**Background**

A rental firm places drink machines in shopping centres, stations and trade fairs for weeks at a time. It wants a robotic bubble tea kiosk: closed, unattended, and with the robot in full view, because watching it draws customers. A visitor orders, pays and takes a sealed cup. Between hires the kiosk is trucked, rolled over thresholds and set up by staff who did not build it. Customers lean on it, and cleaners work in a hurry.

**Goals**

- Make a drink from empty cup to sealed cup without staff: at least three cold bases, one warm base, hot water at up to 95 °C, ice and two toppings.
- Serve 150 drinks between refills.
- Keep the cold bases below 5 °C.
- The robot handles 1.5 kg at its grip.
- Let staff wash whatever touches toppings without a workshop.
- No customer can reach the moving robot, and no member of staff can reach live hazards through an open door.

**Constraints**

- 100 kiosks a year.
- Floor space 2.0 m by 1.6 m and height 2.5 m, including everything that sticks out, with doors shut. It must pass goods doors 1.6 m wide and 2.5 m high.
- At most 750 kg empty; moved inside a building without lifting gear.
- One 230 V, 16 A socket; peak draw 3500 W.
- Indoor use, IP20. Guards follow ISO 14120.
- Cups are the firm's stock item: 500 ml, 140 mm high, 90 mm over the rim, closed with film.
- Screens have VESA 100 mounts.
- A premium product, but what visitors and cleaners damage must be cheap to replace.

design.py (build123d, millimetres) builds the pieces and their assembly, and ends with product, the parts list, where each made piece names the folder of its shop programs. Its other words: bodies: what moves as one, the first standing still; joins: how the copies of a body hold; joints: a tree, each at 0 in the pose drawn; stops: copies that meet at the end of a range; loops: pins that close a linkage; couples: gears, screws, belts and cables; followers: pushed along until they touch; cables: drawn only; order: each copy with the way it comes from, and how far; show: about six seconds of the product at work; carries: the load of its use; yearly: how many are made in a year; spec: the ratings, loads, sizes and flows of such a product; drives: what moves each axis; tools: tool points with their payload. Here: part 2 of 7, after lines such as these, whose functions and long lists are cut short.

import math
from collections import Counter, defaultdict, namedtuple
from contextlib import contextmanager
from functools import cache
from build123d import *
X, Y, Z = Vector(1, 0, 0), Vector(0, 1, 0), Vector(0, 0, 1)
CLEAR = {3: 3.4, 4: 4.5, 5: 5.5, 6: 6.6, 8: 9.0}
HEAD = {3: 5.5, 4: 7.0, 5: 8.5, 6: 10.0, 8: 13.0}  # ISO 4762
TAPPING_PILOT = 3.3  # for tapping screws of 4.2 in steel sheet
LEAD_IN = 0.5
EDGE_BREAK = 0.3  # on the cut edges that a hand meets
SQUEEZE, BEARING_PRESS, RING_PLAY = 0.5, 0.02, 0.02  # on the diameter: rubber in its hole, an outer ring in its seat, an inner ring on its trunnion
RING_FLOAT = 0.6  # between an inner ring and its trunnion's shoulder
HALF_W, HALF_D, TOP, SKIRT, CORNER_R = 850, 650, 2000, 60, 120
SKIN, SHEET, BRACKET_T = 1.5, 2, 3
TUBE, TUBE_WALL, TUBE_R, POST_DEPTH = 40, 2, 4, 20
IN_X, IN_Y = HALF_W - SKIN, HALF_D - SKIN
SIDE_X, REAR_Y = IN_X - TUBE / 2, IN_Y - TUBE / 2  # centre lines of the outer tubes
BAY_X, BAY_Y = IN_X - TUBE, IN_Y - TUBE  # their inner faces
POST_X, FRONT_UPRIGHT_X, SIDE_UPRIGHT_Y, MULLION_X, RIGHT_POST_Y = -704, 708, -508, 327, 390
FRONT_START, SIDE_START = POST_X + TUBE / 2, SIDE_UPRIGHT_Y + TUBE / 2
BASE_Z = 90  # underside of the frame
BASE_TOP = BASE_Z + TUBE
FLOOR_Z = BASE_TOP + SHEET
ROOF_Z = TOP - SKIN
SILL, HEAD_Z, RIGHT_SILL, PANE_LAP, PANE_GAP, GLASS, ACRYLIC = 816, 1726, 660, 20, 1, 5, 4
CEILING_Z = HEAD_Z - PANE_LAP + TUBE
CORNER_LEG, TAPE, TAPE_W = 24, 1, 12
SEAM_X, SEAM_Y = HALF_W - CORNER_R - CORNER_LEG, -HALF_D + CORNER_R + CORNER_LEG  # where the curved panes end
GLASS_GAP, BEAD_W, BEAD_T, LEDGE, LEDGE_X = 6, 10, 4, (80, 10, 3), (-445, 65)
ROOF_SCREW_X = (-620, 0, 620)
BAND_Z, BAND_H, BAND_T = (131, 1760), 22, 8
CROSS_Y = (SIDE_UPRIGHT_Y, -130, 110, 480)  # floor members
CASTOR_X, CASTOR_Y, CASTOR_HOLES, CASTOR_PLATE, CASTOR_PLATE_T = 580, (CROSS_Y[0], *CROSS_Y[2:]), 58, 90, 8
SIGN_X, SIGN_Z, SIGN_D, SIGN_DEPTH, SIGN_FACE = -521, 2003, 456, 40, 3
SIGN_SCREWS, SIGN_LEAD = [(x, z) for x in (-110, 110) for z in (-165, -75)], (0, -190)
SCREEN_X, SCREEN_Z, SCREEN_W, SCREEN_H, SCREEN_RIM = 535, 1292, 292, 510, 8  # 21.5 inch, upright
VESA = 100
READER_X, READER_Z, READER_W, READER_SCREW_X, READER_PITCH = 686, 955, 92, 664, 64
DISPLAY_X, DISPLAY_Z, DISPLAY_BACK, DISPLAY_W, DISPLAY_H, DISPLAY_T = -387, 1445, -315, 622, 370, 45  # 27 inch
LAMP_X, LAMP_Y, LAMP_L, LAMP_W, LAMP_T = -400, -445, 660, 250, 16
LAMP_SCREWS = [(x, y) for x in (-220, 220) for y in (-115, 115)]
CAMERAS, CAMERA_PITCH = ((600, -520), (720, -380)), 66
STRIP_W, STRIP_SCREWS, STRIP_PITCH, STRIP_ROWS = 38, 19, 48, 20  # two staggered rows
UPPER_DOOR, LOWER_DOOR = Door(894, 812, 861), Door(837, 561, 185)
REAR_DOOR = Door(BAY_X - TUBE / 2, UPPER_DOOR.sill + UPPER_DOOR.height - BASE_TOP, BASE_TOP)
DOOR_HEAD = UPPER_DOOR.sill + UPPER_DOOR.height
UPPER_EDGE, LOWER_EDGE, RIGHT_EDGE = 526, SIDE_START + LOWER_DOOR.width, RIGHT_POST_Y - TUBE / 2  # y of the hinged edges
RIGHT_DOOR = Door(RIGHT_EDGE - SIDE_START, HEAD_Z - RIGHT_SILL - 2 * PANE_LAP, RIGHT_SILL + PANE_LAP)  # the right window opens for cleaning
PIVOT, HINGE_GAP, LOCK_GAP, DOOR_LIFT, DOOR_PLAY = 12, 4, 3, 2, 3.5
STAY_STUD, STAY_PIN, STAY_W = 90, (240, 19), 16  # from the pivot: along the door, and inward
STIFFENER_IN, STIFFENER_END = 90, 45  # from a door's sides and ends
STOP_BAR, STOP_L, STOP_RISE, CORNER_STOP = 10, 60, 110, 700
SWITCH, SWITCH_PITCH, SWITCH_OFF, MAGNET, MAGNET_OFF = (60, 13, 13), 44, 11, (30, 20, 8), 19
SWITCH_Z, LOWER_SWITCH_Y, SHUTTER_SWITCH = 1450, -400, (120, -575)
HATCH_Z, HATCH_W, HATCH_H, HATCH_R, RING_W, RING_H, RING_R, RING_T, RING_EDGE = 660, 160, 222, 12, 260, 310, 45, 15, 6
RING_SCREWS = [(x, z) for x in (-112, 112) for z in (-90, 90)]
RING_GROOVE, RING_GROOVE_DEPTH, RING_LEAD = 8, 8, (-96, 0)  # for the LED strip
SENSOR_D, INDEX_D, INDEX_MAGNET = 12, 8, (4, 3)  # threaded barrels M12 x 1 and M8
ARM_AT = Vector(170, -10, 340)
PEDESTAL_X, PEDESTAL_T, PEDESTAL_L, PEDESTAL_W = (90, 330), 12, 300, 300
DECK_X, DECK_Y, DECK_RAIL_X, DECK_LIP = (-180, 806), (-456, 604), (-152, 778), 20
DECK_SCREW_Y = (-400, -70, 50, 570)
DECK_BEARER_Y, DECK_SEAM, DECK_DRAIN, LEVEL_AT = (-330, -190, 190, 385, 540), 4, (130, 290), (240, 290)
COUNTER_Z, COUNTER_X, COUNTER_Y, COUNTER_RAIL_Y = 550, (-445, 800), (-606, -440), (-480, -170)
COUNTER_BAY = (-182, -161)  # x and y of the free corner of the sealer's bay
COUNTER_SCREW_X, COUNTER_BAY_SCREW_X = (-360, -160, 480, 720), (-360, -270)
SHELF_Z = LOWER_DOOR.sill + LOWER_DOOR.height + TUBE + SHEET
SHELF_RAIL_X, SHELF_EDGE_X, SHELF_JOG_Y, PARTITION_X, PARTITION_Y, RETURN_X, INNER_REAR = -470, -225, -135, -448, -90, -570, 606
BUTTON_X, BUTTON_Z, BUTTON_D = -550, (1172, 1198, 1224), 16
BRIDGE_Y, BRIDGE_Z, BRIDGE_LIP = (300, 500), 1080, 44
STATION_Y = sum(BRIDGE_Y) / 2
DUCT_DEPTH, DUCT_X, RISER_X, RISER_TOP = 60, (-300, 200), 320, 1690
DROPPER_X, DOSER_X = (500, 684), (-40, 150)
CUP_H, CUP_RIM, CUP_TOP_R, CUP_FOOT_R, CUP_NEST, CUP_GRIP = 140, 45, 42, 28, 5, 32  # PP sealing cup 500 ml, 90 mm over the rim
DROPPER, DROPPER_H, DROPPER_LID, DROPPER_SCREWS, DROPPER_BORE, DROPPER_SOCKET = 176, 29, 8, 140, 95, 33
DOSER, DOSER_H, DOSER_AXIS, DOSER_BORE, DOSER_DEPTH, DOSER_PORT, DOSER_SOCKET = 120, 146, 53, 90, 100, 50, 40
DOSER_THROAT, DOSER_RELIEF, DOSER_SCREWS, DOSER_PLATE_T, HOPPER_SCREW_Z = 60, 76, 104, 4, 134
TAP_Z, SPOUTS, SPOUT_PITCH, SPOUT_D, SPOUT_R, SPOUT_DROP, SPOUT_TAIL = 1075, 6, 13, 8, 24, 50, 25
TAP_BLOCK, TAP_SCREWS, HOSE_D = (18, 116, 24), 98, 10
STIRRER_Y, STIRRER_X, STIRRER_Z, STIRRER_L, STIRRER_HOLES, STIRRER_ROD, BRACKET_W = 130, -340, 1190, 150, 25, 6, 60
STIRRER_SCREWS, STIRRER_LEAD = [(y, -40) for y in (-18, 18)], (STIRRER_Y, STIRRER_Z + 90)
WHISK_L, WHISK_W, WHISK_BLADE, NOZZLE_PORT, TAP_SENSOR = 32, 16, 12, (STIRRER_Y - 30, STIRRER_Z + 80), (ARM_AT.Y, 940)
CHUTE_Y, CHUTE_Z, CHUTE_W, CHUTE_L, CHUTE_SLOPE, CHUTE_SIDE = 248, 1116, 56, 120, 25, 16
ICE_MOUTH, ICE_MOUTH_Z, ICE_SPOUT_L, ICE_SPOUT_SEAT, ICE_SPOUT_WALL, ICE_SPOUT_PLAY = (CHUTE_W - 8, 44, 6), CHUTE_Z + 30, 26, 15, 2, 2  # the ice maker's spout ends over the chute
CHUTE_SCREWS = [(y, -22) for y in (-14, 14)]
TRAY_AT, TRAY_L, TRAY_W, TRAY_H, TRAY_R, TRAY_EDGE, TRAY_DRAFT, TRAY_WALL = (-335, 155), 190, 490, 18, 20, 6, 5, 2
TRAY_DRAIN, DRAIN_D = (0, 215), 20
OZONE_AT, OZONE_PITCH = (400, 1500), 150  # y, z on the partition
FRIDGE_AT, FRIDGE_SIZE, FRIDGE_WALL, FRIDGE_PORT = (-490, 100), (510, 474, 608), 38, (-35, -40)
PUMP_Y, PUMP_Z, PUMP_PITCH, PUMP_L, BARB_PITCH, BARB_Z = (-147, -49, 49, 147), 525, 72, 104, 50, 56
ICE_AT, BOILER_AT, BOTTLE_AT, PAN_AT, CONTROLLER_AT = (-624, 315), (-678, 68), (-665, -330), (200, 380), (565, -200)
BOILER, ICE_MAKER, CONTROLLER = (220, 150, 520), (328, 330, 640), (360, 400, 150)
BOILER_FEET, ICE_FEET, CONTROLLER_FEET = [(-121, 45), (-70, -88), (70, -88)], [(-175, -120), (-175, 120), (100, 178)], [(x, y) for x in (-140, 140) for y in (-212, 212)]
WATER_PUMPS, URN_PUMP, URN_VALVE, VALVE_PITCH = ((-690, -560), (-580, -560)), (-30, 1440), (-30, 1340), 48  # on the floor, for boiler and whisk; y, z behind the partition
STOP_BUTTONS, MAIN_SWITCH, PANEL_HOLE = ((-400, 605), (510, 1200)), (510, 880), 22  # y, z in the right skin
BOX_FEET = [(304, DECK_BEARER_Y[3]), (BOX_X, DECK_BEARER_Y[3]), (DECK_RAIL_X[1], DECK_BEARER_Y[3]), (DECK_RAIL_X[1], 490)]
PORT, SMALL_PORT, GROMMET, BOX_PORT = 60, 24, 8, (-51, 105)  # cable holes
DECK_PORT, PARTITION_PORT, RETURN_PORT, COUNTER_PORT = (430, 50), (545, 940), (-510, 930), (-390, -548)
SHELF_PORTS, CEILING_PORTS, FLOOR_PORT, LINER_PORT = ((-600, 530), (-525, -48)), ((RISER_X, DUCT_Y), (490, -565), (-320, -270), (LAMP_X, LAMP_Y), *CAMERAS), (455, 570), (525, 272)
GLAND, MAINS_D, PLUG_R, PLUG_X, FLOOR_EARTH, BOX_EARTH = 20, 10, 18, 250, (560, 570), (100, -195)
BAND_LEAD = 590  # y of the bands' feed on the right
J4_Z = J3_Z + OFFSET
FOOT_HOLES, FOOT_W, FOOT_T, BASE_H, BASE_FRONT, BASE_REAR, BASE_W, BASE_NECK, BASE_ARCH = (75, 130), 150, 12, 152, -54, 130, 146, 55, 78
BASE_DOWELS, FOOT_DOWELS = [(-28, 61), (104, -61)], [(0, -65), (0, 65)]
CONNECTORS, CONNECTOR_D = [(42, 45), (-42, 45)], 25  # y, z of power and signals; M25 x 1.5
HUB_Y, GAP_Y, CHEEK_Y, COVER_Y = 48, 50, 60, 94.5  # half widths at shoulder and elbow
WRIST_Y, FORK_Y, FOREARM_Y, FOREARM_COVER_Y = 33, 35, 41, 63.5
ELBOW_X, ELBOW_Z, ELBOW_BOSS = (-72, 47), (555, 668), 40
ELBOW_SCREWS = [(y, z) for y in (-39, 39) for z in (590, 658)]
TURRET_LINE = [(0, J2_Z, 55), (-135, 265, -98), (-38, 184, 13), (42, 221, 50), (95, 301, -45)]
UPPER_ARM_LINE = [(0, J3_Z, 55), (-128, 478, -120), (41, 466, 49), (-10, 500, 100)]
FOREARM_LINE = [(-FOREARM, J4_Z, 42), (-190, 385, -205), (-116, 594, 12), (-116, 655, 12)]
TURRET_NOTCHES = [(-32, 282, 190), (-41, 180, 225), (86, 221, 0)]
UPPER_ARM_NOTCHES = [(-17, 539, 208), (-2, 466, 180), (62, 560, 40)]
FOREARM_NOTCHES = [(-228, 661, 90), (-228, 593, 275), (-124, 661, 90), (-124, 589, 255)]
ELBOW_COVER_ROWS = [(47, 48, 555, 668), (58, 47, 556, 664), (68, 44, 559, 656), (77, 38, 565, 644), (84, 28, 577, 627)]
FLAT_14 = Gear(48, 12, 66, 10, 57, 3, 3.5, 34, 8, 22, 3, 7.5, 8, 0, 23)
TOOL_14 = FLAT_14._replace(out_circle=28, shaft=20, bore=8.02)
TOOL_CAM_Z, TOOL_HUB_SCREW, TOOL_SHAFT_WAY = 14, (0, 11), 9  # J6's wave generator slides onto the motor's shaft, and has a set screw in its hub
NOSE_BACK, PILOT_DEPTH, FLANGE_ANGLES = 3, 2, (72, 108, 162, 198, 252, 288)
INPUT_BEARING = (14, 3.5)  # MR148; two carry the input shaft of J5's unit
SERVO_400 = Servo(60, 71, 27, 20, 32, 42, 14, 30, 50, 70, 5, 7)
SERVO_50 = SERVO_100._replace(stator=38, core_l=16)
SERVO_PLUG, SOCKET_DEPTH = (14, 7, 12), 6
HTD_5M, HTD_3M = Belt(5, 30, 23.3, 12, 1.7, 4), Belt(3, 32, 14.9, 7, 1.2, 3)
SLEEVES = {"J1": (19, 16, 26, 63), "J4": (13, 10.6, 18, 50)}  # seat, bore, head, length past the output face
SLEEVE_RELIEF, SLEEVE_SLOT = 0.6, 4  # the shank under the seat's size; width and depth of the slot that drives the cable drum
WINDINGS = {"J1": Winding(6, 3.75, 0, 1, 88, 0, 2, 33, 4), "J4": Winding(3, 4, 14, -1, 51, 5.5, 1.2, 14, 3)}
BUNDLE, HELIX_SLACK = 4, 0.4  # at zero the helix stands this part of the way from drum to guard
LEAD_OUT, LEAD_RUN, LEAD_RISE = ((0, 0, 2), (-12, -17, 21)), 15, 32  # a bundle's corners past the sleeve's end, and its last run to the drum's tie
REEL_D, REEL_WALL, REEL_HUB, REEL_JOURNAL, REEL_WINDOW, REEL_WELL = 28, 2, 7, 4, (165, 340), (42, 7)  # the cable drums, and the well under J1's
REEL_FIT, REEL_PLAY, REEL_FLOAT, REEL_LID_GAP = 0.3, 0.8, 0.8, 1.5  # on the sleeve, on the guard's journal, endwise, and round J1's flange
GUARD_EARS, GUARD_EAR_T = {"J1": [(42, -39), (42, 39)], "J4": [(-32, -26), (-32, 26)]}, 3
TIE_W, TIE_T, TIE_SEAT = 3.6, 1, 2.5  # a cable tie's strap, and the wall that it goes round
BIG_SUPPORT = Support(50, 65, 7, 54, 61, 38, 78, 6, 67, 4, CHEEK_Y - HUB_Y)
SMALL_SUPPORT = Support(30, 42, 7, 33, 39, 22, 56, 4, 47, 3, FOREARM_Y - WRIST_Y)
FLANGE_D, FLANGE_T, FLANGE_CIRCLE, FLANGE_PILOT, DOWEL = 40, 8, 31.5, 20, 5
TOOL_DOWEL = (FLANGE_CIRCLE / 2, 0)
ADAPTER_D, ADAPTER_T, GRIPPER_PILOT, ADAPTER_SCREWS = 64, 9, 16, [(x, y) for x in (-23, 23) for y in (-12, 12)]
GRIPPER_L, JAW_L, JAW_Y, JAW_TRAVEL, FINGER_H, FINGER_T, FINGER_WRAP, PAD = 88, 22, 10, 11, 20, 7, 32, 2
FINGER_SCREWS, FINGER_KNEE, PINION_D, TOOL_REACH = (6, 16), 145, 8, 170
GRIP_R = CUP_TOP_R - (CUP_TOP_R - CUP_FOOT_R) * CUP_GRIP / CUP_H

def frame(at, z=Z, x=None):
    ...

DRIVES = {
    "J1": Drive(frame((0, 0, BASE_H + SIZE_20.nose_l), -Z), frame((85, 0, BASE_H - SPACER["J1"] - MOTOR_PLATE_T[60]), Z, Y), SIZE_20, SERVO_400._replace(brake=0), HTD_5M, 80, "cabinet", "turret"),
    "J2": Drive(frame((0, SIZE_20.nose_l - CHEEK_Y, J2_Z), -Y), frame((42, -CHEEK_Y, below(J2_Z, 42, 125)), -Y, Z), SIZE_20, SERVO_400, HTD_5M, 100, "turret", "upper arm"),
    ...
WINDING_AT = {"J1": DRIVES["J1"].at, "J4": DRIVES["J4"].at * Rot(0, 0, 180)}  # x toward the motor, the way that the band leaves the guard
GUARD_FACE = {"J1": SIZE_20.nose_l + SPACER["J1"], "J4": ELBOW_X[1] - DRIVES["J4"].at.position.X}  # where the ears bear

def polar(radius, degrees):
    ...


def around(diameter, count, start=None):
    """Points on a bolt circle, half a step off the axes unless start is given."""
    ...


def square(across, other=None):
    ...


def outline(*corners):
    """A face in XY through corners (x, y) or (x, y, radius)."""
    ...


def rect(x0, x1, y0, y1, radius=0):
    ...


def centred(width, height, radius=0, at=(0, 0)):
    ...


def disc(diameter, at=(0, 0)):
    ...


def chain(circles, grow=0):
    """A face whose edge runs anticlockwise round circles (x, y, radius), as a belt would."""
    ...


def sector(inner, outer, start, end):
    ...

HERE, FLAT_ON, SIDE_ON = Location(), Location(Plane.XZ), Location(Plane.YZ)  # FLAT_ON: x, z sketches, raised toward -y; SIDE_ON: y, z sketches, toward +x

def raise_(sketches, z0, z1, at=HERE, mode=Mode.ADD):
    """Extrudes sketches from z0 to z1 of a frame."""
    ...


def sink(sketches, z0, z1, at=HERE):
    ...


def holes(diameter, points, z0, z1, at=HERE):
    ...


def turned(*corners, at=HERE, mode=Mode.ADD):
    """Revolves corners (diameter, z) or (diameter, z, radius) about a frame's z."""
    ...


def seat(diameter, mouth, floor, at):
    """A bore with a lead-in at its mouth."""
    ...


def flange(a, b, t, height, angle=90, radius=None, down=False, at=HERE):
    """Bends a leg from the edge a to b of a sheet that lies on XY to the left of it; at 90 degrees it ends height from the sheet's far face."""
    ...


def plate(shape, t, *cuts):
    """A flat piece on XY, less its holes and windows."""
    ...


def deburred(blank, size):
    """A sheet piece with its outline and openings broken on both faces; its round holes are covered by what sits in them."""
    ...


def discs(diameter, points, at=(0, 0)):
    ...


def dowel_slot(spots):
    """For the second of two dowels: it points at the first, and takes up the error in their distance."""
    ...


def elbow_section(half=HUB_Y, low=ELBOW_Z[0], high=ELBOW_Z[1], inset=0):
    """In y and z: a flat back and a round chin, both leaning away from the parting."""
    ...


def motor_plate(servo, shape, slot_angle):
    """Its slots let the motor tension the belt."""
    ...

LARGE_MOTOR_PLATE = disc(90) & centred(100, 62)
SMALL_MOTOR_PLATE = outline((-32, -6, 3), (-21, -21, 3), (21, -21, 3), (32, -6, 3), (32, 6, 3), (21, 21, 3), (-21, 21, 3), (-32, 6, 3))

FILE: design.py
@cache
def make_large_motor_plate():
    return motor_plate(SERVO_400, LARGE_MOTOR_PLATE, 0)


@cache
def make_small_motor_plate():
    return motor_plate(SERVO_50, SMALL_MOTOR_PLATE, 90)


def trunnion(s):
    """The bearing's inner ring slides on it: the reducer alone locates the joint."""
    end, shoulder = -s.reach - s.width, RING_FLOAT - s.reach
    with BuildPart() as part:
        turned((s.way + 2, s.flange_t), (s.flange - 1, s.flange_t), (s.flange, s.flange_t - LEAD_IN), (s.flange, 0), (s.pilot - 0.04, 0), (s.pilot - 0.04, shoulder + LEAD_IN), (s.pilot - 1.04, shoulder),
               (s.bore - RING_PLAY, shoulder), (s.bore - RING_PLAY, end + LEAD_IN), (s.bore - 1, end), (s.way + 2, end), (s.way, end + 1), (s.way, s.flange_t - 1))
        holes(CLEAR[s.screw], around(s.circle, 4), 0, s.flange_t)
    return part.part


@cache
def make_large_trunnion():
    return trunnion(BIG_SUPPORT)


@cache
def make_small_trunnion():
    return trunnion(SMALL_SUPPORT)


def sleeve_slot(joint):
    return centred(10, SLEEVE_SLOT, SLEEVE_SLOT / 2, (SLEEVES[joint][1] / 2, 0))


def cable_sleeve(joint):
    """Turns with the link, keeps the harness off the reducer's fast hollow shaft, and drives the cable drum."""
    (outside, bore, head, length), web = SLEEVES[joint], DRIVES[joint].gear.web
    with BuildPart() as part:
        turned((bore + 2, -web - 2), (head, -web - 2), (head, -web), (outside - 0.06, -web), (outside - 0.06, -1), (outside - SLEEVE_RELIEF, 0),
               (outside - SLEEVE_RELIEF, length - EDGE_BREAK), (outside - SLEEVE_RELIEF - 2 * EDGE_BREAK, length), (bore + 2 * EDGE_BREAK, length), (bore, length - EDGE_BREAK), (bore, -web - 1))
        sink(sleeve_slot(joint), length - SLEEVE_SLOT, length)
    return part.part


@cache
def make_j1_cable_sleeve():
    return cable_sleeve("J1")


@cache
def make_j4_cable_sleeve():
    return cable_sleeve("J4")


def band(joint, turns=0):
    """Where the band's two edges lie along the joint's axis, so many turns from the drum's tie."""
    start = SLEEVES[joint][3] + LEAD_RISE - BUNDLE / 2 + WINDINGS[joint].lead * turns
    return start, start + WINDINGS[joint].bundles * BUNDLE


def drum_frame(joint):
    """Its x points at the drum's tie and key."""
    w = WINDINGS[joint]
    return WINDING_AT[joint] * Rot(0, 0, -w.hand * (90 + 360 * w.turns))


GUARD_FLOOR = {"J1": band("J1")[1] + REEL_WELL[1], "J4": band("J4", WINDINGS["J4"].turns)[1]}
REEL_TIE = Pos(REEL_D / 2, 0)


def tie_slots(joint, turns, at, reach):
    """Beside both edges of the band, through the wall that it is tied to; the frame's x points from that wall to the band."""
    for edge, way in zip(band(joint, turns), (-1, 1)):
        sink(rect(-TIE_SEAT - 2 * TIE_T, BUNDLE + TIE_T + REEL_FIT, -TIE_W / 2 - REEL_FIT, TIE_W / 2 + REEL_FIT), edge, edge + way * reach, at)


def guard_tie(joint):
    w = WINDINGS[joint]
    return frame((w.tie, -w.hand * w.bore / 2, 0), Z, Y * w.hand)


def cable_drum(joint):
    """Keyed to the sleeve. The bundles come out through its window, and are tied to it side by side."""
    w, (outside, bore, _, length), (start, edge) = WINDINGS[joint], SLEEVES[joint], band(joint)
    socket, inside, mouth, end = outside - SLEEVE_RELIEF + REEL_FIT, REEL_D - 2 * REEL_WALL, length - REEL_HUB, GUARD_FLOOR[joint] - REEL_FLOAT
    with BuildPart() as part:
        turned((socket + 2, mouth), (REEL_D, mouth, 1), (REEL_D, end), (inside + 2 * LEAD_IN, end), (inside, end - LEAD_IN), (inside, length + 4), (bore, length + 1), (bore, length), (socket, length), (socket, mouth + 1))
        raise_(sleeve_key(length), bore / 2, socket / 2 + 1, SIDE_ON)
        raise_(disc(inside + 1) & rect(REEL_D / 2 - TIE_SEAT, REEL_D, -REEL_D, REEL_D), start, edge)
        if not w.lead:  # a flange keeps the spiral down
            raise_(disc(w.bore - 2 * REEL_LID_GAP) - disc(inside + 1), start - REEL_LID_GAP - REEL_WALL, start - REEL_LID_GAP)
        sink(sector(bore / 2, REEL_D / 2 + 2 * BUNDLE, *(w.hand * a for a in REEL_WINDOW)), length + 6, edge)
        tie_slots(joint, 0, REEL_TIE, REEL_LID_GAP)
    return part.part


def sleeve_key(length):
    """In y and z; its round tip finds the slot."""
    half, tip = (SLEEVE_SLOT - REEL_FIT) / 2, length - SLEEVE_SLOT + REEL_FIT
    return outline((-half, tip, 1), (half, tip, 1), (half, length), (-half, length))


@cache
def make_j1_cable_drum():
    return cable_drum("J1")


@cache
def make_j4_cable_drum():
    return cable_drum("J4")


def cable_guard(joint):
    """A cup that bounds the turns, and whose journal keeps the drum on the sleeve. The band leaves along a tongue, and is tied to it."""
    w, face, floor = WINDINGS[joint], GUARD_FACE[joint], GUARD_FLOOR[joint]
    middle, (start, edge), mouth = (-w.shift, 0), band(joint, w.turns), min(face - 2 * GUARD_EAR_T, band(joint)[0] - BUNDLE)
    journal, tip, ear = REEL_D - 2 * REEL_WALL - REEL_PLAY, floor - REEL_JOURNAL, 3 * w.screw
    along = lambda inner, outer: rect(-w.shift, w.tie + 5, -w.hand * (w.bore / 2 + inner), -w.hand * (w.bore / 2 + outer))
    with BuildPart() as part:
        raise_(disc(w.bore + 2 * w.wall, middle), mouth, edge + REEL_WALL)
        raise_(along(-1, TIE_SEAT), start - 3, edge + REEL_WALL)
        for spot in GUARD_EARS[joint]:
            way = Vector(middle) - Vector(spot)
            raise_(frame(spot, Z, way) * rect(-ear / 2, way.length, -ear / 2, ear / 2, ear / 2), face, face + GUARD_EAR_T)
        holes(w.bore, [middle], mouth, edge)
        sink([along(-BUNDLE - 1, 0), Pos(middle) * sector(w.bore / 2 - 1, w.bore / 2 + w.wall + 1, -48 * w.hand, -65 * w.hand)], start - 1, edge)
        if floor > edge:  # the drum's tie runs in a well under the spiral
            raise_(disc(REEL_WELL[0] + 2 * REEL_WALL), edge, floor + REEL_WALL)
            seat(REEL_WELL[0], edge, floor, HERE)
        turned((0, floor), (journal, floor), (journal, tip + LEAD_IN), (journal - 2 * LEAD_IN, tip), (0, tip))
        holes(journal - 2 * REEL_WALL, [(0, 0)], tip, floor + REEL_WALL)
        holes(CLEAR[w.screw], GUARD_EARS[joint], face, face + GUARD_EAR_T)
        tie_slots(joint, w.turns, guard_tie(joint), 3)
    return part.part


@cache
def make_j1_cable_guard():
    return cable_guard("J1")


@cache
def make_j4_cable_guard():
    return cable_guard("J4")


FLANGE_SCREWS = [polar(TOOL_14.out_circle / 2, a) for a in FLANGE_ANGLES]


@cache
def make_tool_flange():
    """ISO 9409-1-31.5-4-M5; its face is z = 0."""
    back = -FLANGE_T - PILOT_DEPTH
    with BuildPart() as part:
        turned((FLANGE_PILOT + 1, 0), (FLANGE_D - 1, 0), (FLANGE_D, -LEAD_IN), (FLANGE_D, back), (TOOL_14.out + 1, back), (TOOL_14.out, back + LEAD_IN), (TOOL_14.out, -FLANGE_T), (FLANGE_PILOT, -FLANGE_T), (FLANGE_PILOT, -LEAD_IN))
        holes(CLEAR[3], FLANGE_SCREWS, 0, -FLANGE_T)
        holes(6, FLANGE_SCREWS, 0, -4)
        holes(5, around(FLANGE_CIRCLE, 4), 0, back)
        holes(DOWEL, [TOOL_DOWEL], 0, -5)
    return part.part


ADAPTER_SLOT = dowel_slot([(0, 0), TOOL_DOWEL])


@cache
def make_gripper_adapter():
    """Its spigot centres it on the flange; the dowel, in a radial slot, only clocks it."""
    with BuildPart() as part:
        turned((0, -3), (FLANGE_PILOT - 1.04, -3), (FLANGE_PILOT - 0.04, -2.5), (FLANGE_PILOT - 0.04, 0), (ADAPTER_D - 1, 0), (ADAPTER_D, LEAD_IN), (ADAPTER_D, ADAPTER_T - LEAD_IN), (ADAPTER_D - 1, ADAPTER_T), (0, ADAPTER_T))
        holes(CLEAR[5], around(FLANGE_CIRCLE, 4), 0, ADAPTER_T)
        holes(10, around(FLANGE_CIRCLE, 4), ADAPTER_T, 3.5)
        holes(4, ADAPTER_SCREWS, 0, ADAPTER_T)
        sink(ADAPTER_SLOT, 0, ADAPTER_T)
        seat(GRIPPER_PILOT, ADAPTER_T, ADAPTER_T - 3, HERE)
    return part.part


FINGER_ROOT = ADAPTER_T + GRIPPER_L - TOOL_REACH  # from the cup's axis


def finger_line():
    """About the cup's axis; the tool points along +x."""
    inner, outer = GRIP_R + PAD, GRIP_R + PAD + FINGER_T
    heel, tip = FINGER_ROOT + JAW_L + 1, 90 - FINGER_WRAP
    knee = [polar(r, FINGER_KNEE) for r in (inner, outer)]
    edges = [Edge.make_three_point_arc(k, (0, r), polar(r, tip)) for k, r in zip(knee, (inner, outer))]
    edges.append(Edge.make_three_point_arc(polar(inner, tip), Vector(polar((inner + outer) / 2, tip)) + Vector(polar(FINGER_T / 2, tip - 90)), polar(outer, tip)))
    shank = outline((knee[0][0], knee[0][1]), (heel + 5, JAW_Y, 6), (FINGER_ROOT + 1, JAW_Y, 1), (FINGER_ROOT + 1, JAW_Y + FINGER_T, 1), (heel + 1, JAW_Y + FINGER_T, 6), knee[1])
    return Face(Wire(edges + [e for e in shank.edges() if (e.center() - (Vector(knee[0]) + Vector(knee[1])) / 2).length > 0.01]))


@cache
def make_finger():
    with BuildPart() as part:
        raise_(finger_line(), -FINGER_H / 2, FINGER_H / 2)
        holes(CLEAR[4], [(FINGER_ROOT + s, 0) for s in FINGER_SCREWS], -JAW_Y, -JAW_Y - FINGER_T, FLAT_ON)
    return part.part


def side_cover(line, notches, depth, edge, wall, screw, seat_z):
    """A crowned shell on XY, with its screws sunk in notches at the rim."""
    notch = HEAD[screw] + 3
    with BuildPart() as skin:
        extrude(chain(line), depth, taper=2)
        fillet(skin.faces().sort_by(Axis.Z)[-1].edges(), edge)
    with BuildPart() as room:
        extrude(chain(line, -wall), depth - wall, taper=2)
        fillet(room.faces().sort_by(Axis.Z)[-1].edges(), edge - wall)
        sink([Pos(x, y) * Rot(0, 0, way) * rect(-notch / 2 - 2, 20, -notch / 2 - 2, notch / 2 + 2, notch / 2 + 1.9) for x, y, way in notches], 0, depth)
    with BuildPart() as part:
        add(skin.part)
        add(room.part, mode=Mode.SUBTRACT)
        sink([Pos(x, y) * Rot(0, 0, way) * rect(-notch / 2, 20, -notch / 2, notch / 2, notch / 2 - 0.1) for x, y, way in notches], seat_z, depth)
        holes(CLEAR[screw], [n[:2] for n in notches], 0, depth)
    return part.part


def mirrored(shape):
    with BuildPart() as part:
        add(mirror(shape, Plane.XY, mode=Mode.PRIVATE))
    return part.part


COVER_SEAT, FOREARM_COVER_SEAT, ELBOW_COVER_SEAT = 17, 11, 6


@cache
def make_turret_belt_cover():
    return side_cover(TURRET_LINE, TURRET_NOTCHES, COVER_Y - CHEEK_Y, 11, 2.5, 4, COVER_SEAT)


@cache
def make_turret_cable_cover():
    return mirrored(make_turret_belt_cover())


@cache
def make_upper_arm_belt_cover():
    return side_cover(UPPER_ARM_LINE, UPPER_ARM_NOTCHES, COVER_Y - CHEEK_Y, 12, 2.5, 4, COVER_SEAT)


@cache
def make_upper_arm_cable_cover():
    return mirrored(make_upper_arm_belt_cover())


@cache
def make_forearm_belt_cover():
    return side_cover(FOREARM_LINE, FOREARM_NOTCHES, FOREARM_COVER_Y - FOREARM_Y, 10, 2, 3, FOREARM_COVER_SEAT)


TOOL_LEAD = (-240, J4_Z + 12)  # where the gripper's lead leaves the forearm
WRIST_CLIP, COIL_R, COIL_X, COIL_TURNS = Vector(-296, 0, J4_Z + WRIST_Y), 50, (-370, -400), 2  # its clip, and its loose turns round the gripper


@cache
def make_forearm_cable_cover():
    with BuildPart() as part:
        add(mirrored(make_forearm_belt_cover()))
        holes(6, [TOOL_LEAD], -15, FOREARM_Y - FOREARM_COVER_Y)
    return part.part


@cache
def make_elbow_cover():
    sections = lambda inset: [SIDE_ON * Pos(0, 0, x - inset * (x == ELBOW_COVER_ROWS[-1][0])) * elbow_section(half, low, high, inset) for x, half, low, high in ELBOW_COVER_ROWS]
    with BuildPart() as room:
        loft(sections(3))
        sink([centred(22, 14, 6, (y + math.copysign(4, y), z)) for y, z in ELBOW_SCREWS], ELBOW_X[1], 100, SIDE_ON)
    with BuildPart() as part:
        loft(sections(0))
        add(room.part, mode=Mode.SUBTRACT)
        sink([centred(22, 9, 4.4, (y + math.copysign(6.5, y), z)) for y, z in ELBOW_SCREWS], ELBOW_X[1] + ELBOW_COVER_SEAT, 100, SIDE_ON)
        holes(CLEAR[4], ELBOW_SCREWS, ELBOW_X[1], 100, SIDE_ON)
    return part.part


# ---------------------------------------------------------------- Arm: bought drives


@cache
def make_reducer_housing(gear):
    """Circular spline, and the outer race of the crossed roller bearing."""
    g, back = gear, gear.nose_l + gear.flange_l
    race, spline, at_motor = (NOSE_BACK + g.ring) / 2, g.out - 3.8, gear is TOOL_14
    rear = [(SERVO_50.pilot, back - 3), (SERVO_50.pilot, back - LEAD_IN), (SERVO_50.pilot + 2 * LEAD_IN, back)] if at_motor else [(g.shaft + 0.1, back - 3), (g.shaft + 0.1, back)]
    with BuildPart() as part:
        turned((g.out + 0.1, NOSE_BACK), (g.nose - 1.04, NOSE_BACK), (g.nose - 0.04, NOSE_BACK + LEAD_IN), (g.nose - 0.04, g.nose_l), (g.flange, g.nose_l), (g.flange, back), *rear[::-1],
               (spline, back - 3), (spline, g.nose_l), (g.out + 0.1, g.nose_l), (g.out + 0.1, race + 2), (g.out + 4.1, race), (g.out + 0.1, race - 2))
        holes(CLEAR[g.screw], around(g.circle, 8), g.nose_l, back)
        holes(HEAD[g.screw] + 0.5, around(g.circle, 8), *((g.nose_l, g.nose_l + g.sunk) if at_motor else (back, back - g.sunk)))
        if at_motor:
            holes(SERVO_50.screw, around(SERVO_50.circle, 4), back, back - 8)
        if gear is FLAT_14:
            holes(INPUT_BEARING[0], [(0, 0)], back - 3, back)
    return part.part


@cache
def make_reducer_output(gear):
    """Flexspline, and the inner race with the output face."""
    g, race, mouth = gear, (NOSE_BACK + gear.ring) / 2, gear.nose_l + gear.flange_l - 3.2
    with BuildPart() as part:
        turned((g.bore, 0), (g.out - 1.04, 0), (g.out - 0.04, LEAD_IN), (g.out - 0.04, race - 2), (g.out + 3.96, race), (g.out - 0.04, race + 2), (g.out - 0.04, g.ring), (g.out - 4, g.ring), (g.out - 4, mouth), (g.out - 5.2, mouth), (g.out - 5.2, g.ring), (g.bore, g.ring))
        holes(g.out_screw, FLANGE_SCREWS if gear is TOOL_14 else around(g.out_circle, 8), 0, g.ring - 0.8)
        if gear is FLAT_14:
            holes(INPUT_BEARING[0], [(0, 0)], g.ring - INPUT_BEARING[1], g.ring)
        if gear is TOOL_14:
            holes(TOOL_SHAFT_WAY, [(0, 0)], 0, g.ring)
    return part.part


@cache
def make_wave_generator(gear):
    g, mouth = gear, gear.nose_l + gear.flange_l - 3.2
    end = mouth + 0.6 if gear is TOOL_14 else g.pulley_z + pulley_width(HTD_5M if g.shaft > 20 else HTD_3M)
    start = g.ring + 0.2 - INPUT_BEARING[1] * (gear is FLAT_14)
    cam = TOOL_CAM_Z if gear is TOOL_14 else g.nose_l
    with BuildPart() as part:
        turned((g.bore, start), (g.shaft, start), (g.shaft, cam), (g.out - 5.4, cam), (g.out - 5.4, mouth), (g.shaft, mouth), (g.shaft, end), (g.bore, end))
        if gear is TOOL_14:
            seat(g.bore, end, start, HERE)
            raise_(disc(g.bore + 1) & rect(g.bore / 2 - 0.5, 9, -9, 9), start, end - LEAD_IN)
            holes(3, [TOOL_HUB_SCREW], 0, g.shaft / 2, SIDE_ON)
        else:
            sink(rect(g.shaft / 2 - 0.5, 30, -20, 20), g.pulley_z, end)
    return part.part


def servo_section(servo):
    """The case is relieved at the corners for the flange screws."""
    relief = HEAD[servo.screw] / 2 + 1
    corner = servo.circle / 2 / math.sqrt(2) - relief
    return centred(servo.frame, servo.frame) - [Rot(0, 0, 90 * k) * rect(corner, 60, corner, 60, relief) for k in range(4)]


@cache
def make_servo_stator(servo):
    s = servo
    with BuildPart() as part:
        raise_(centred(s.frame, s.frame, 5), -s.flange_t, 0)
        raise_(servo_section(s), -s.stator, -s.flange_t)
        raise_(disc(s.pilot - 0.04), 0, 2.4)
        holes(s.shaft + 0.1, [(0, 0)], -s.stator, 3)
        holes(s.core + 1, [(0, 0)], -s.stator / 2 - s.core_l / 2 - 0.1, s.core_l / 2 - s.stator / 2 + 0.1)
        holes(CLEAR[s.screw], around(s.circle, 4), -s.flange_t, 0)
    return part.part

@cache
def make_servo_rotor(servo):
    s = servo
    with BuildPart() as part:
        raise_(disc(s.shaft), -s.stator - s.brake - 6, s.shaft_l)
        raise_(disc(s.core), -s.stator / 2 - s.core_l / 2, s.core_l / 2 - s.stator / 2)
        sink(rect(s.shaft / 2 - 0.5, 20, -20, 20), 2.5, s.shaft_l)
    return part.part


@cache
def make_servo_brake(servo):
    with BuildPart() as part:
        raise_(servo_section(servo), -servo.stator - servo.brake, -servo.stator)
        holes(servo.shaft + 0.1, [(0, 0)], -servo.stator - servo.brake, -servo.stator)
    return part.part


def servo_socket(servo):
    """Sunk in the encoder's cap, so that the motor passes its window; J6's looks sideways, into J5's trunnion."""
    top = -servo.stator - servo.brake
    return frame((0, servo.frame / 2 - 1, top - 5), Y) if servo == DRIVES["J6"].servo else frame((0, 0, top - servo.encoder), -Z)


def plug_line():
    """One cut corner keys it."""
    x, y = SERVO_PLUG[0] / 2, SERVO_PLUG[1] / 2
    return outline((-x, -y), (x, -y), (x, y - 2), (x - 2, y), (-x, y))


@cache
def make_servo_plug():
    return plate(plug_line(), SERVO_PLUG[2])


@cache
def make_servo_encoder(servo):
    top = -servo.stator - servo.brake
    with BuildPart() as part:
        turned((servo.frame - 2, top), (servo.frame - 4, top - servo.encoder, 3), (0, top - servo.encoder), (0, top - 7), (servo.shaft + 1, top - 7), (servo.shaft + 1, top))
        sink(plug_line(), -SOCKET_DEPTH, 0, servo_socket(servo))
    return part.part


def pulley_width(belt):
    return belt.width + (3 if belt is HTD_5M else 2)


@cache
def make_pulley(belt, bore):
    """Only a motor's pulley has flanges: the belt is hung round it, and slides sideways onto the reducer's."""
    width = pulley_width(belt)
    lip = (width - belt.width - 0.6) / 2 * (bore <= SERVO_400.shaft)
    with BuildPart() as part:
        raise_(disc(2 * belt.radius) - discs(0.6 * belt.pitch, around(2 * belt.radius - 0.15 * belt.pitch, belt.teeth)), lip, width - lip)
        for z in (0, width - lip) if lip else ():
            raise_(disc(2 * (belt.radius + belt.back + 0.8)), z, z + lip)
        holes(bore + 0.02, [(0, 0)], 0, width)
        holes(belt.screw, [(0, width / 2)], 0, 2 * belt.radius, SIDE_ON)
    return part.part


def belt_frame(joint):
    """At the reducer's pulley, x toward the motor."""
    drive = DRIVES[joint]
    motor = (drive.at.inverse() * drive.motor).position
    return drive.at * frame((0, 0, drive.gear.pulley_z), Z, (motor.X, motor.Y, 0)), math.hypot(motor.X, motor.Y)


@cache
def make_belt(joint):
    belt, centres = DRIVES[joint].belt, belt_frame(joint)[1]
    wheels, edge = [(0, 0, belt.radius), (centres, 0, belt.radius)], (pulley_width(belt) - belt.width) / 2
    with BuildPart() as part:
        raise_(chain(wheels, belt.back) - chain(wheels), edge, edge + belt.width)
    return part.part


@cache
def make_bearing_ring(support, outer):
    s, middle, half = support, (support.bore + support.outside) / 2, support.width / 2
    with BuildPart() as part:
        if outer:
            turned((s.outside, 0), (s.outside, s.width), (s.shoulder, s.width), (s.shoulder, s.width - 0.3), (middle + 0.1, s.width - 0.3), (middle + 0.1, half + 1.5), (middle + 3.1, half), (middle + 0.1, half - 1.5), (middle + 0.1, 0.3), (s.shoulder, 0.3), (s.shoulder, 0))
        else:
            turned((s.bore, 0), (s.bore, s.width), (middle, s.width), (middle, half + 1.5), (middle + 3, half), (middle, half - 1.5), (middle, 0))
    return part.part


@cache
def make_spacer(length):
    """Hexagon spacer, M4 male and female."""
    with BuildPart() as part:
        raise_(outline(*around(8.08, 6)), 0, length)
        raise_(disc(4), -4.5, 0)
        holes(4, [(0, 0)], length, length - 10)
    return part.part


@cache
def make_plug(diameter):
    with BuildPart() as part:
        turned((0, 1.2), (diameter + 3, 1.2), (diameter + 3, 0), (diameter, 0), (diameter, -4), (diameter - 3, -4), (diameter - 3, 0), (0, 0))
    return part.part


@cache
def make_arm_connector():
    with BuildPart() as part:
        raise_(disc(CONNECTOR_D), -9, 0)
        raise_(outline(*around(32, 6)), 0, 6)
        turned((0, 6), (23, 6), (23, 14), (28, 14), (28, 34), (24, 36), (24, 52), (16, 58), (0, 58))
    return part.part


@cache
def make_gripper_body():
    with BuildPart() as part:
        raise_(disc(ADAPTER_D), 0, 5)
        raise_(centred(29, 55, 4), 5, GRIPPER_L)
        raise_(disc(GRIPPER_PILOT - 0.04), -2.5, 0)
        holes(CLEAR[4], ADAPTER_SCREWS, 0, 5)
        holes(DOWEL + 0.1, [TOOL_DOWEL], 0, 4.5)
        sink([centred(12.1, 2 * (JAW_Y + JAW_TRAVEL))], GRIPPER_L - 5, GRIPPER_L)
        sink([centred(18.1, 2 * (JAW_Y + JAW_TRAVEL))], GRIPPER_L - 15.05, GRIPPER_L - 4.95)
        holes(PINION_D + 0.05, [(0, 0)], 40, GRIPPER_L - 15)
        holes(20.05, [(0, 0)], 19.95, 50.05)
    return part.part


@cache
def make_gripper_rotor():
    return make_bush(0, (20, 20, 50), (PINION_D, 50, GRIPPER_L - 11))


@cache
def make_gripper_jaw():
    with BuildPart() as part:
        raise_(rect(-9, 9, 0.8, JAW_Y), GRIPPER_L - 10.05, GRIPPER_L - 5)
        raise_(rect(PINION_D / 2 + 0.5, 9, -JAW_TRAVEL - 2, JAW_Y), GRIPPER_L - 15, GRIPPER_L - 11)
        raise_(rect(PINION_D / 2 + 0.5, 9, 0.8, JAW_Y), GRIPPER_L - 11, GRIPPER_L - 10)
        raise_(rect(-6, 6, 0.8, JAW_Y), GRIPPER_L - 5, GRIPPER_L + JAW_L)
        holes(4, [(0, GRIPPER_L + s) for s in FINGER_SCREWS], -JAW_Y, 0, FLAT_ON)
    return part.part


@cache
def make_finger_pad():
    """Its face has the cup's taper, and is squeezed by 0.2."""
    lean = (CUP_TOP_R - CUP_FOOT_R) / CUP_H * FINGER_H / 2
    with BuildPart() as part:
        raise_(sector(GRIP_R - 2, GRIP_R + PAD, 92 - FINGER_WRAP, 88 + FINGER_WRAP), -FINGER_H / 2, FINGER_H / 2)
        turned((0, -FINGER_H / 2), (2 * (GRIP_R - lean - 0.2), -FINGER_H / 2), (2 * (GRIP_R + lean - 0.2), FINGER_H / 2), (0, FINGER_H / 2), mode=Mode.SUBTRACT)
    return part.part


@cache
def make_cup(count=1):
    """The rim's underside is z = 0; a stack shows each rim."""
    rims = [p for k in range(count) for p in ((2 * CUP_TOP_R, k * CUP_NEST), (2 * CUP_RIM, k * CUP_NEST), (2 * CUP_RIM, k * CUP_NEST + 2), (2 * CUP_TOP_R, k * CUP_NEST + 2))]
    top = (count - 1) * CUP_NEST
    with BuildPart() as part:
        turned((0, -CUP_H), (2 * CUP_FOOT_R, -CUP_H), *rims, (2 * CUP_TOP_R - 1.6, top + 2), (2 * CUP_FOOT_R - 1.6, top - CUP_H + 1), (0, top - CUP_H + 1))
    return part.part


# ---------------------------------------------------------------- Frame: sawn box section along +x, with holes (x, y, diameter, through both walls)

PIVOT_OFF = HALF_W - PIVOT - SIDE_X
SIDE_L, COUNTER_RAIL_Z = BAY_Y - SIDE_START, COUNTER_Z - SHEET - TUBE / 2
STILE_L, STIFFENER_L = (door.height - 2 * STIFFENER_END for door in (RIGHT_DOOR, REAR_DOOR))
STRIP_SPOTS = [((-1) ** k * STRIP_ROWS / 2, STILE_L / 2 + STRIP_PITCH * (k - (STRIP_SCREWS - 1) / 2)) for k in range(STRIP_SCREWS)]
BEARER_X = (DECK_RAIL_X[0] + TUBE / 2, DECK_RAIL_X[1] - TUBE / 2)
PEDESTAL_ENDS = [(sum(PEDESTAL_X) + s * PEDESTAL_L) / 2 for s in (-1, 1)]
DISPLAY_POST_Z = DISPLAY_Z - 90
Member = namedtuple("Member", "length holes depth", defaults=((), TUBE))


def switch_pilots(along, side, through):
    return [(along + s * SWITCH_PITCH / 2, side * SWITCH_OFF, TAPPING_PILOT, through) for s in (-1, 1)]


def pilots(places, start=0):
    return [(place - start, 0, TAPPING_PILOT, False) for place in places]


def door_holes(edge, toward_lock, outward=1):
    """For the rivet nuts of a door's pivot and of its stay."""
    pivot = edge + toward_lock * (HINGE_GAP + PIVOT)
    return [(pivot, outward * PIVOT_OFF, 9, True), (pivot + toward_lock * STAY_PIN[0], outward * (PIVOT_OFF - STAY_PIN[1]), 9, False)]


MEMBERS = {
    "Upright": Member(ROOF_Z - BASE_Z),
    "Window post": Member(ROOF_Z - BASE_Z, depth=POST_DEPTH),
    "Front rail": Member(FRONT_UPRIGHT_X - TUBE / 2 - FRONT_START),
    "Side rail": Member(SIDE_L),
    "Cross rail": Member(2 * BAY_X),
    "Roof rail": Member(2 * BAY_X, pilots(ROOF_SCREW_X, -BAY_X)),
    "Front roof rail": Member(FRONT_UPRIGHT_X - TUBE / 2 - FRONT_START, pilots(ROOF_SCREW_X, FRONT_START)),
    "Rear door rail": Member(2 * BAY_X, door_holes(0, 1) + door_holes(2 * BAY_X, -1)),
    "Upper door rail": Member(SIDE_L, door_holes(UPPER_EDGE - SIDE_START, -1)),
    "Lower door rail": Member(SIDE_L, door_holes(LOWER_EDGE - SIDE_START, -1) + switch_pilots(LOWER_SWITCH_Y - SIDE_START, -1, True)),
    "Right door rail": Member(SIDE_L, door_holes(RIGHT_EDGE - SIDE_START, -1, -1) + switch_pilots(LOWER_SWITCH_Y - SIDE_START, 1, True)),
    "Stub": Member(SIDE_UPRIGHT_Y - TUBE / 2 + BAY_Y),
    "Mullion": Member(HEAD_Z - SILL - 2 * PANE_LAP),
    "Rear post": Member(REAR_DOOR.height, switch_pilots(SWITCH_Z - BASE_TOP, 1, True)),
    "Door jamb": Member(UPPER_DOOR.height, switch_pilots(SWITCH_Z - UPPER_DOOR.sill, 1, False)),
    "Right post": Member(RIGHT_DOOR.height),
    "Door stile": Member(STILE_L, [(z, -x, TAPPING_PILOT, False) for x, z in STRIP_SPOTS], POST_DEPTH),
    "Door stiffener": Member(STIFFENER_L, depth=POST_DEPTH),
    "Pedestal leg": Member(ARM_AT.Z - PEDESTAL_T - BASE_TOP),
    "Deck leg": Member(ARM_AT.Z - TUBE - FLOOR_Z),
    "Deck rail": Member(DECK_Y[1] - DECK_Y[0] - 16, pilots([*DECK_SCREW_Y, *(y for _, y in BOX_FEET[2:])], DECK_Y[0] + 8)),
    "Deck bearer": Member(BEARER_X[1] - BEARER_X[0], pilots([x for x, _ in BOX_FEET[:2]], BEARER_X[0]), POST_DEPTH),
    "Left seam bearer": Member(PEDESTAL_ENDS[0] - BEARER_X[0], depth=POST_DEPTH),
    "Right seam bearer": Member(BEARER_X[1] - PEDESTAL_ENDS[1], depth=POST_DEPTH),
    "Controller plinth": Member(CONTROLLER[0], pilots([x for x, y in CONTROLLER_FEET if y > 0], -CONTROLLER[0] / 2), POST_DEPTH),
    "Bridge bearer": Member(BRIDGE_Y[1] - BRIDGE_Y[0] - 4 * SHEET),
    "Cable duct": Member(DUCT_X[1] - DUCT_X[0], depth=DUCT_DEPTH),
    "Cable riser": Member(RISER_TOP - BRIDGE_Z + BRIDGE_LIP, depth=DUCT_DEPTH),
    "Counter leg": Member(COUNTER_RAIL_Z - TUBE / 2 - FLOOR_Z),
    "Counter rail": Member(COUNTER_X[1] - COUNTER_X[0], pilots(COUNTER_SCREW_X, COUNTER_X[0])),
    "Sealer rail": Member(COUNTER_BAY[0] - COUNTER_X[0], pilots(COUNTER_BAY_SCREW_X, COUNTER_X[0])),
    "Shelf leg": Member(SHELF_Z - SHEET - TUBE - FLOOR_Z),
    "Shelf rail": Member(2 * BAY_Y - TUBE),
    "Rear shelf rail": Member(BAY_X + TUBE / 2),
    "Display post": Member(ROOF_Z - TUBE - DISPLAY_POST_Z),
}
UPRIGHTS = [(FRONT_UPRIGHT_X, -REAR_Y), *((s * SIDE_X, y) for y in (SIDE_UPRIGHT_Y, REAR_Y) for s in (-1, 1))]
WINDOW_POST = (POST_X, POST_DEPTH / 2 - IN_Y)
DISPLAY_POST = (DISPLAY_X, DISPLAY_BACK + SHEET + TUBE / 2)
ROOF_RAIL_Y = (DISPLAY_POST[1], CROSS_Y[2], REAR_Y)
ROOF_SCREWS = [(x, y) for x in ROOF_SCREW_X for y in (-REAR_Y, *ROOF_RAIL_Y)]


@cache
def make_member(name):
    member = MEMBERS[name]
    with BuildPart() as part:
        raise_(centred(TUBE, member.depth, TUBE_R) - centred(TUBE - 2 * TUBE_WALL, member.depth - 2 * TUBE_WALL, TUBE_R - TUBE_WALL), 0, member.length, SIDE_ON)
        if name in ("Upright", "Window post"):  # their lower ends lie open under the cabinet
            chamfer(part.faces().sort_by(Axis.X)[0].edges(), EDGE_BREAK)
        for x, y, diameter, through in member.holes:
            holes(diameter, [(x, y)], TUBE / 2, -TUBE / 2 * through)
    return part.part


@cache
def make_door_stop():
    return plate(centred(STOP_BAR, STOP_BAR), STOP_L)


@cache
def make_urn_stop():
    return plate(centred(STOP_BAR, STOP_BAR), TUBE)


@cache
def make_pane_ledge():
    return plate(centred(*LEDGE[1:]), LEDGE[0])


@cache
def make_castor_plate():
    return plate(centred(CASTOR_PLATE, CASTOR_PLATE, 6), CASTOR_PLATE_T, *discs(8, square(CASTOR_HOLES)))


PEDESTAL_LEGS = [(x, y) for x in PEDESTAL_X for y in CROSS_Y[1:3]]
PEDESTAL_AT = (sum(PEDESTAL_X) / 2, (CROSS_Y[1] + CROSS_Y[2]) / 2)


@cache
def make_pedestal_plate():
    return plate(centred(PEDESTAL_L, PEDESTAL_W, 10, PEDESTAL_AT), PEDESTAL_T, *discs(8, square(*FOOT_HOLES), (ARM_AT.X, ARM_AT.Y)), *discs(DOWEL, FOOT_DOWELS, (ARM_AT.X, ARM_AT.Y)))


# ---------------------------------------------------------------- Skins and liners; each is drawn in the cabinet's own coordinates on its plane


def plan(inset):
    x, y, r = HALF_W - inset, HALF_D - inset, CORNER_R - inset
    return outline((-x, -y, r), (x, -y, r), (x, y), (-x, y))


def upright_notches():
    notches = [centred(TUBE + 1, TUBE + 1, 0, p) for p in UPRIGHTS] + [centred(TUBE + 1, POST_DEPTH + 1, 0, WINDOW_POST)]
    return notches + [rect(s * (SEAM_X - 50), s * HALF_W, -HALF_D, -IN_Y + 3) for s in (-1, 1)] + [rect(s * (IN_X - 3), s * HALF_W, -HALF_D, SIDE_UPRIGHT_Y) for s in (-1, 1)]


@cache
def make_floor():
    pumps = [hole for spot in WATER_PUMPS for hole in discs(TAPPING_PILOT, around(PUMP_PITCH, 2, 0), spot)]
    return plate(plan(SKIN + 8) & rect(-HALF_W, HALF_W, -HALF_D, INNER_REAR), SHEET, *upright_notches(), *(centred(TUBE + 4, TUBE + 4, 4, p) for p in PEDESTAL_LEGS), disc(GLAND + 0.3, FLOOR_PORT), disc(5, FLOOR_EARTH), *pumps)


@cache
def make_ceiling():
    cuts = discs(PORT, CEILING_PORTS[:2]) + discs(SMALL_PORT, CEILING_PORTS[2:]) + discs(TAPPING_PILOT, LAMP_SCREWS, (LAMP_X, LAMP_Y))
    cuts += [disc(TAPPING_PILOT, (x + s * CAMERA_PITCH / 2, y)) for x, y in CAMERAS for s in (-1, 1)]
    return plate(plan(SKIN + 0.5), SKIN, *upright_notches(), centred(TUBE + 0.6, TUBE + 0.6, 0, DISPLAY_POST), *cuts)


@cache
def make_roof(edge=EDGE_BREAK):
    """Screwed on last, over the loft's wiring."""
    return deburred(plate(plan(SKIN + 2), SKIN, *discs(CLEAR[5], ROOF_SCREWS)), edge)


def wrapped(z0, z1, *cuts):
    """A front skin whose ends are rolled round the corners."""
    x = HALF_W - CORNER_R
    with BuildPart() as part:
        raise_(rect(-x, x, z0, z1), 0, SKIN)
        flange((x, z0), (x, z1), SKIN, CORNER_R + CORNER_LEG, radius=CORNER_R - SKIN, down=True)
        flange((-x, z1), (-x, z0), SKIN, CORNER_R + CORNER_LEG, radius=CORNER_R - SKIN, down=True)
        sink(list(cuts), 0, SKIN)
    return part.part


# Thin panels over the skins where they get knocked: their two sides, lowest and highest edge
CLADDING = {"Front cladding": (140, 680, 170, 790), "Right cladding": (-495, 620, 170, 575), "Left cladding": (360, 620, 170, 735)}


def cladding_screws(name):
    """Clear of the tubes behind the skins."""
    a, b, low, high = CLADDING[name]
    return [(u, z) for u in (a + 25, (a + b) / 2, b - 25) for z in (low + 25, high - 25)]


@cache
def make_cladding(name):
    return deburred(plate(rect(*CLADDING[name], 6), SKIN, *discs(CLEAR[4], cladding_screws(name))), EDGE_BREAK)


def hatch_cuts():
    return [centred(HATCH_W, HATCH_H, HATCH_R, (0, HATCH_Z)), *discs(CLEAR[4], RING_SCREWS, (0, HATCH_Z)), disc(GROMMET, (RING_LEAD[0], HATCH_Z))]


@cache
def make_apron(edge=EDGE_BREAK):
    pilots_at = [(s * x, z) for s in (-1, 1) for x, z in cladding_screws("Front cladding")]
    return deburred(wrapped(SKIRT, SILL, *hatch_cuts(), *discs(TAPPING_PILOT, pilots_at)), edge)


@cache
def make_fascia(edge=EDGE_BREAK):
    return deburred(wrapped(HEAD_Z, TOP, *discs(6.4, SIGN_SCREWS, (SIGN_X, SIGN_Z)), disc(GROMMET, (SIGN_X + SIGN_LEAD[0], SIGN_Z + SIGN_LEAD[1]))), edge)


READER_SCREWS = [(READER_SCREW_X, READER_Z + s * READER_PITCH / 2) for s in (-1, 1)]


@cache
def make_screen_panel():
    window = centred(SCREEN_W - 2 * SCREEN_RIM + 1, SCREEN_H - 2 * SCREEN_RIM + 1, 3, (SCREEN_X, SCREEN_Z))
    return plate(rect(MULLION_X, SEAM_X - PANE_GAP, SILL, HEAD_Z), SKIN, window, *discs(CLEAR[4], READER_SCREWS), disc(14, (READER_SCREW_X, READER_Z)))


@cache
def make_left_skin(edge=EDGE_BREAK):
    openings = [rect(y - door.width, y, door.sill, door.sill + door.height) for door, y in ((UPPER_DOOR, UPPER_EDGE), (LOWER_DOOR, LOWER_EDGE))]
    return deburred(plate(rect(SEAM_Y, HALF_D, SKIRT, TOP), SKIN, *openings, *discs(TAPPING_PILOT, cladding_screws("Left cladding"))), edge)


@cache
def make_right_skin(edge=EDGE_BREAK):
    opening = rect(SIDE_START, RIGHT_EDGE, RIGHT_DOOR.sill, RIGHT_DOOR.sill + RIGHT_DOOR.height)
    ports = [disc(8, (BAND_LEAD, BAND_Z[1])), disc(8, (BAND_LEAD, FLOOR_Z + 5)), *discs(PANEL_HOLE + 0.3, [*STOP_BUTTONS, MAIN_SWITCH])]
    return deburred(plate(rect(SEAM_Y, HALF_D, SKIRT, TOP), SKIN, opening, *ports, *discs(TAPPING_PILOT, cladding_screws("Right cladding"))), edge)


@cache
def make_rear_header(edge=EDGE_BREAK):
    return deburred(plate(rect(-IN_X, IN_X, DOOR_HEAD, TOP), SKIN), edge)


@cache
def make_rear_skirt(edge=EDGE_BREAK):
    return deburred(plate(rect(-IN_X, IN_X, SKIRT, BASE_TOP), SKIN), edge)


FRIDGE_HOLE = (FRIDGE_AT[0] + FRIDGE_PORT[0], FRIDGE_AT[1] + FRIDGE_PORT[1])
DRAIN_AT = (TRAY_AT[0] + TRAY_DRAIN[0], TRAY_AT[1] + TRAY_DRAIN[1])


@cache
def make_shelf():
    left, step, jog = -IN_X + 8, SHELF_RAIL_X + TUBE / 2, SHELF_JOG_Y
    shape = outline((left, SIDE_START + 1), (-BAY_X + 1, SIDE_START + 1), (-BAY_X + 1, -BAY_Y + 3, 40), (step, -BAY_Y + 3), (step, jog), (SHELF_EDGE_X, jog), (SHELF_EDGE_X, INNER_REAR), (left, INNER_REAR))
    feet = discs(TAPPING_PILOT, BOILER_FEET, BOILER_AT) + discs(TAPPING_PILOT, ICE_FEET, ICE_AT)
    return plate(shape, SHEET, disc(PORT - 10, FRIDGE_HOLE), *discs(PORT, SHELF_PORTS), disc(DRAIN_D + 2, DRAIN_AT), *feet)


@cache
def make_fridge_liner():
    return plate(rect(SHELF_JOG_Y, BAY_Y - TUBE - 2, FLOOR_Z, SHELF_Z - SHEET), SHEET, disc(PORT, LINER_PORT))


TAP_HOLES = [(ARM_AT.Y + s * TAP_SCREWS / 2, TAP_Z) for s in (-1, 1)]
STIRRER_PILOTS = [(STIRRER_Y + y, STIRRER_Z + z) for y, z in STIRRER_SCREWS]
CHUTE_HOLES = [(CHUTE_Y + y, CHUTE_Z + z) for y, z in CHUTE_SCREWS]
OZONE_HOLES = [(OZONE_AT[0] + s * OZONE_PITCH / 2, OZONE_AT[1]) for s in (-1, 1)]
PARTITION_AT = Pos(PARTITION_X - SHEET, 0, 0) * SIDE_ON


def ice_mouth(grow=0, at=(0, 0)):
    """The way through the ice maker's spout."""
    width, height, radius = ICE_MOUTH
    return centred(width + 2 * grow, height + 2 * grow, radius + grow, at)


@cache
def make_partition():
    front, return_face = PARTITION_Y + 2 * SHEET, PARTITION_AT.inverse() * Pos(0, PARTITION_Y, 0) * FLAT_ON
    with BuildPart() as part:
        raise_(rect(front, INNER_REAR, SHELF_Z, CEILING_Z), 0, SHEET)
        flange((front, CEILING_Z), (front, SHELF_Z), SHEET, PARTITION_X - RETURN_X, down=True)
        sink([*discs(TAPPING_PILOT, TAP_HOLES + STIRRER_PILOTS + OZONE_HOLES), *discs(CLEAR[4], CHUTE_HOLES), disc(PORT, PARTITION_PORT), disc(GROMMET, STIRRER_LEAD),
              centred(SPOUTS * SPOUT_PITCH + 4, 14, 4, (ARM_AT.Y, TAP_Z)), ice_mouth(ICE_SPOUT_WALL + ICE_SPOUT_PLAY, (CHUTE_Y, ICE_MOUTH_Z))], 0, SHEET)
        sink([*discs(TAPPING_PILOT, around(PUMP_PITCH, 2, 0), URN_PUMP), *discs(TAPPING_PILOT, around(VALVE_PITCH, 2, 0), URN_VALVE), disc(SMALL_PORT, NOZZLE_PORT), disc(SENSOR_D + 0.3, TAP_SENSOR)], 0, SHEET)
        sink([*(disc(BUTTON_D + 0.2, (BUTTON_X, z)) for z in BUTTON_Z), disc(PORT, RETURN_PORT)], 0, -SHEET, return_face)
    return part.part


@cache
def make_station_bridge():
    y0, y1 = BRIDGE_Y[0] + 2 * SHEET, BRIDGE_Y[1] - 2 * SHEET
    with BuildPart() as part:
        raise_(rect(PARTITION_X, BAY_X, y0, y1), 0, SHEET)
        flange((PARTITION_X, y0), (BAY_X, y0), SHEET, BRIDGE_LIP, down=True)
        flange((BAY_X, y1), (PARTITION_X, y1), SHEET, BRIDGE_LIP, down=True)
        for x in DROPPER_X:
            sink([disc(DROPPER_BORE + 3, (x, STATION_Y)), *discs(CLEAR[4], square(DROPPER_SCREWS), (x, STATION_Y))], 0, SHEET)
        for x in DOSER_X:
            sink([disc(DOSER_PORT + 12, (x, STATION_Y)), *discs(CLEAR[5], around(DOSER_SCREWS, 2, 0), (x, STATION_Y))], 0, SHEET)
    return part.part


@cache
def make_screen_bracket():
    return plate(rect(MULLION_X - 10, FRONT_UPRIGHT_X + 10, SCREEN_Z - 70, SCREEN_Z + 70, 4), SHEET, *discs(CLEAR[4], square(VESA), (SCREEN_X, SCREEN_Z)))  # VESA 100


@cache
def make_display_bracket():
    return plate(centred(VESA + 30, VESA + 30, 6), SHEET, *discs(CLEAR[4], square(VESA)))  # VESA 100


@cache
def make_glazing_strip():
    return plate(rect(-STRIP_W / 2, STRIP_W / 2, 0, STILE_L), SKIN, *discs(CLEAR[4], STRIP_SPOTS))


FOOT_CUTOUT = rect(BASE_FRONT - DECK_SEAM, BASE_REAR + DECK_SEAM, -FOOT_W / 2 - DECK_SEAM, FOOT_W / 2 + DECK_SEAM, 10)


def deck(side, *cuts):
    """Half of the stainless tray round the arm, with a rim on its three outer edges; the rim's corners are welded shut"""
    (x0, x1), seam, edge = (DECK_X[0] + 2 * SKIN, DECK_X[1] - 2 * SKIN)[::side], ARM_AT.Y + side * DECK_SEAM / 2, DECK_Y[side > 0] - side * 2 * SKIN
    corners = [(x1, seam), (x1, edge), (x0, edge), (x0, seam)]
    with BuildPart() as part:
        raise_(outline(*corners), 0, SKIN)
        for a, b in zip(corners, corners[1:]):
            flange(a, b, SKIN, DECK_LIP)
        sink([Pos(ARM_AT.X, ARM_AT.Y) * FOOT_CUTOUT, *discs(CLEAR[4], [(x, y) for x in DECK_RAIL_X for y in DECK_SCREW_Y if (y - seam) * side > 0]), *cuts], 0, SKIN)
    return part.part
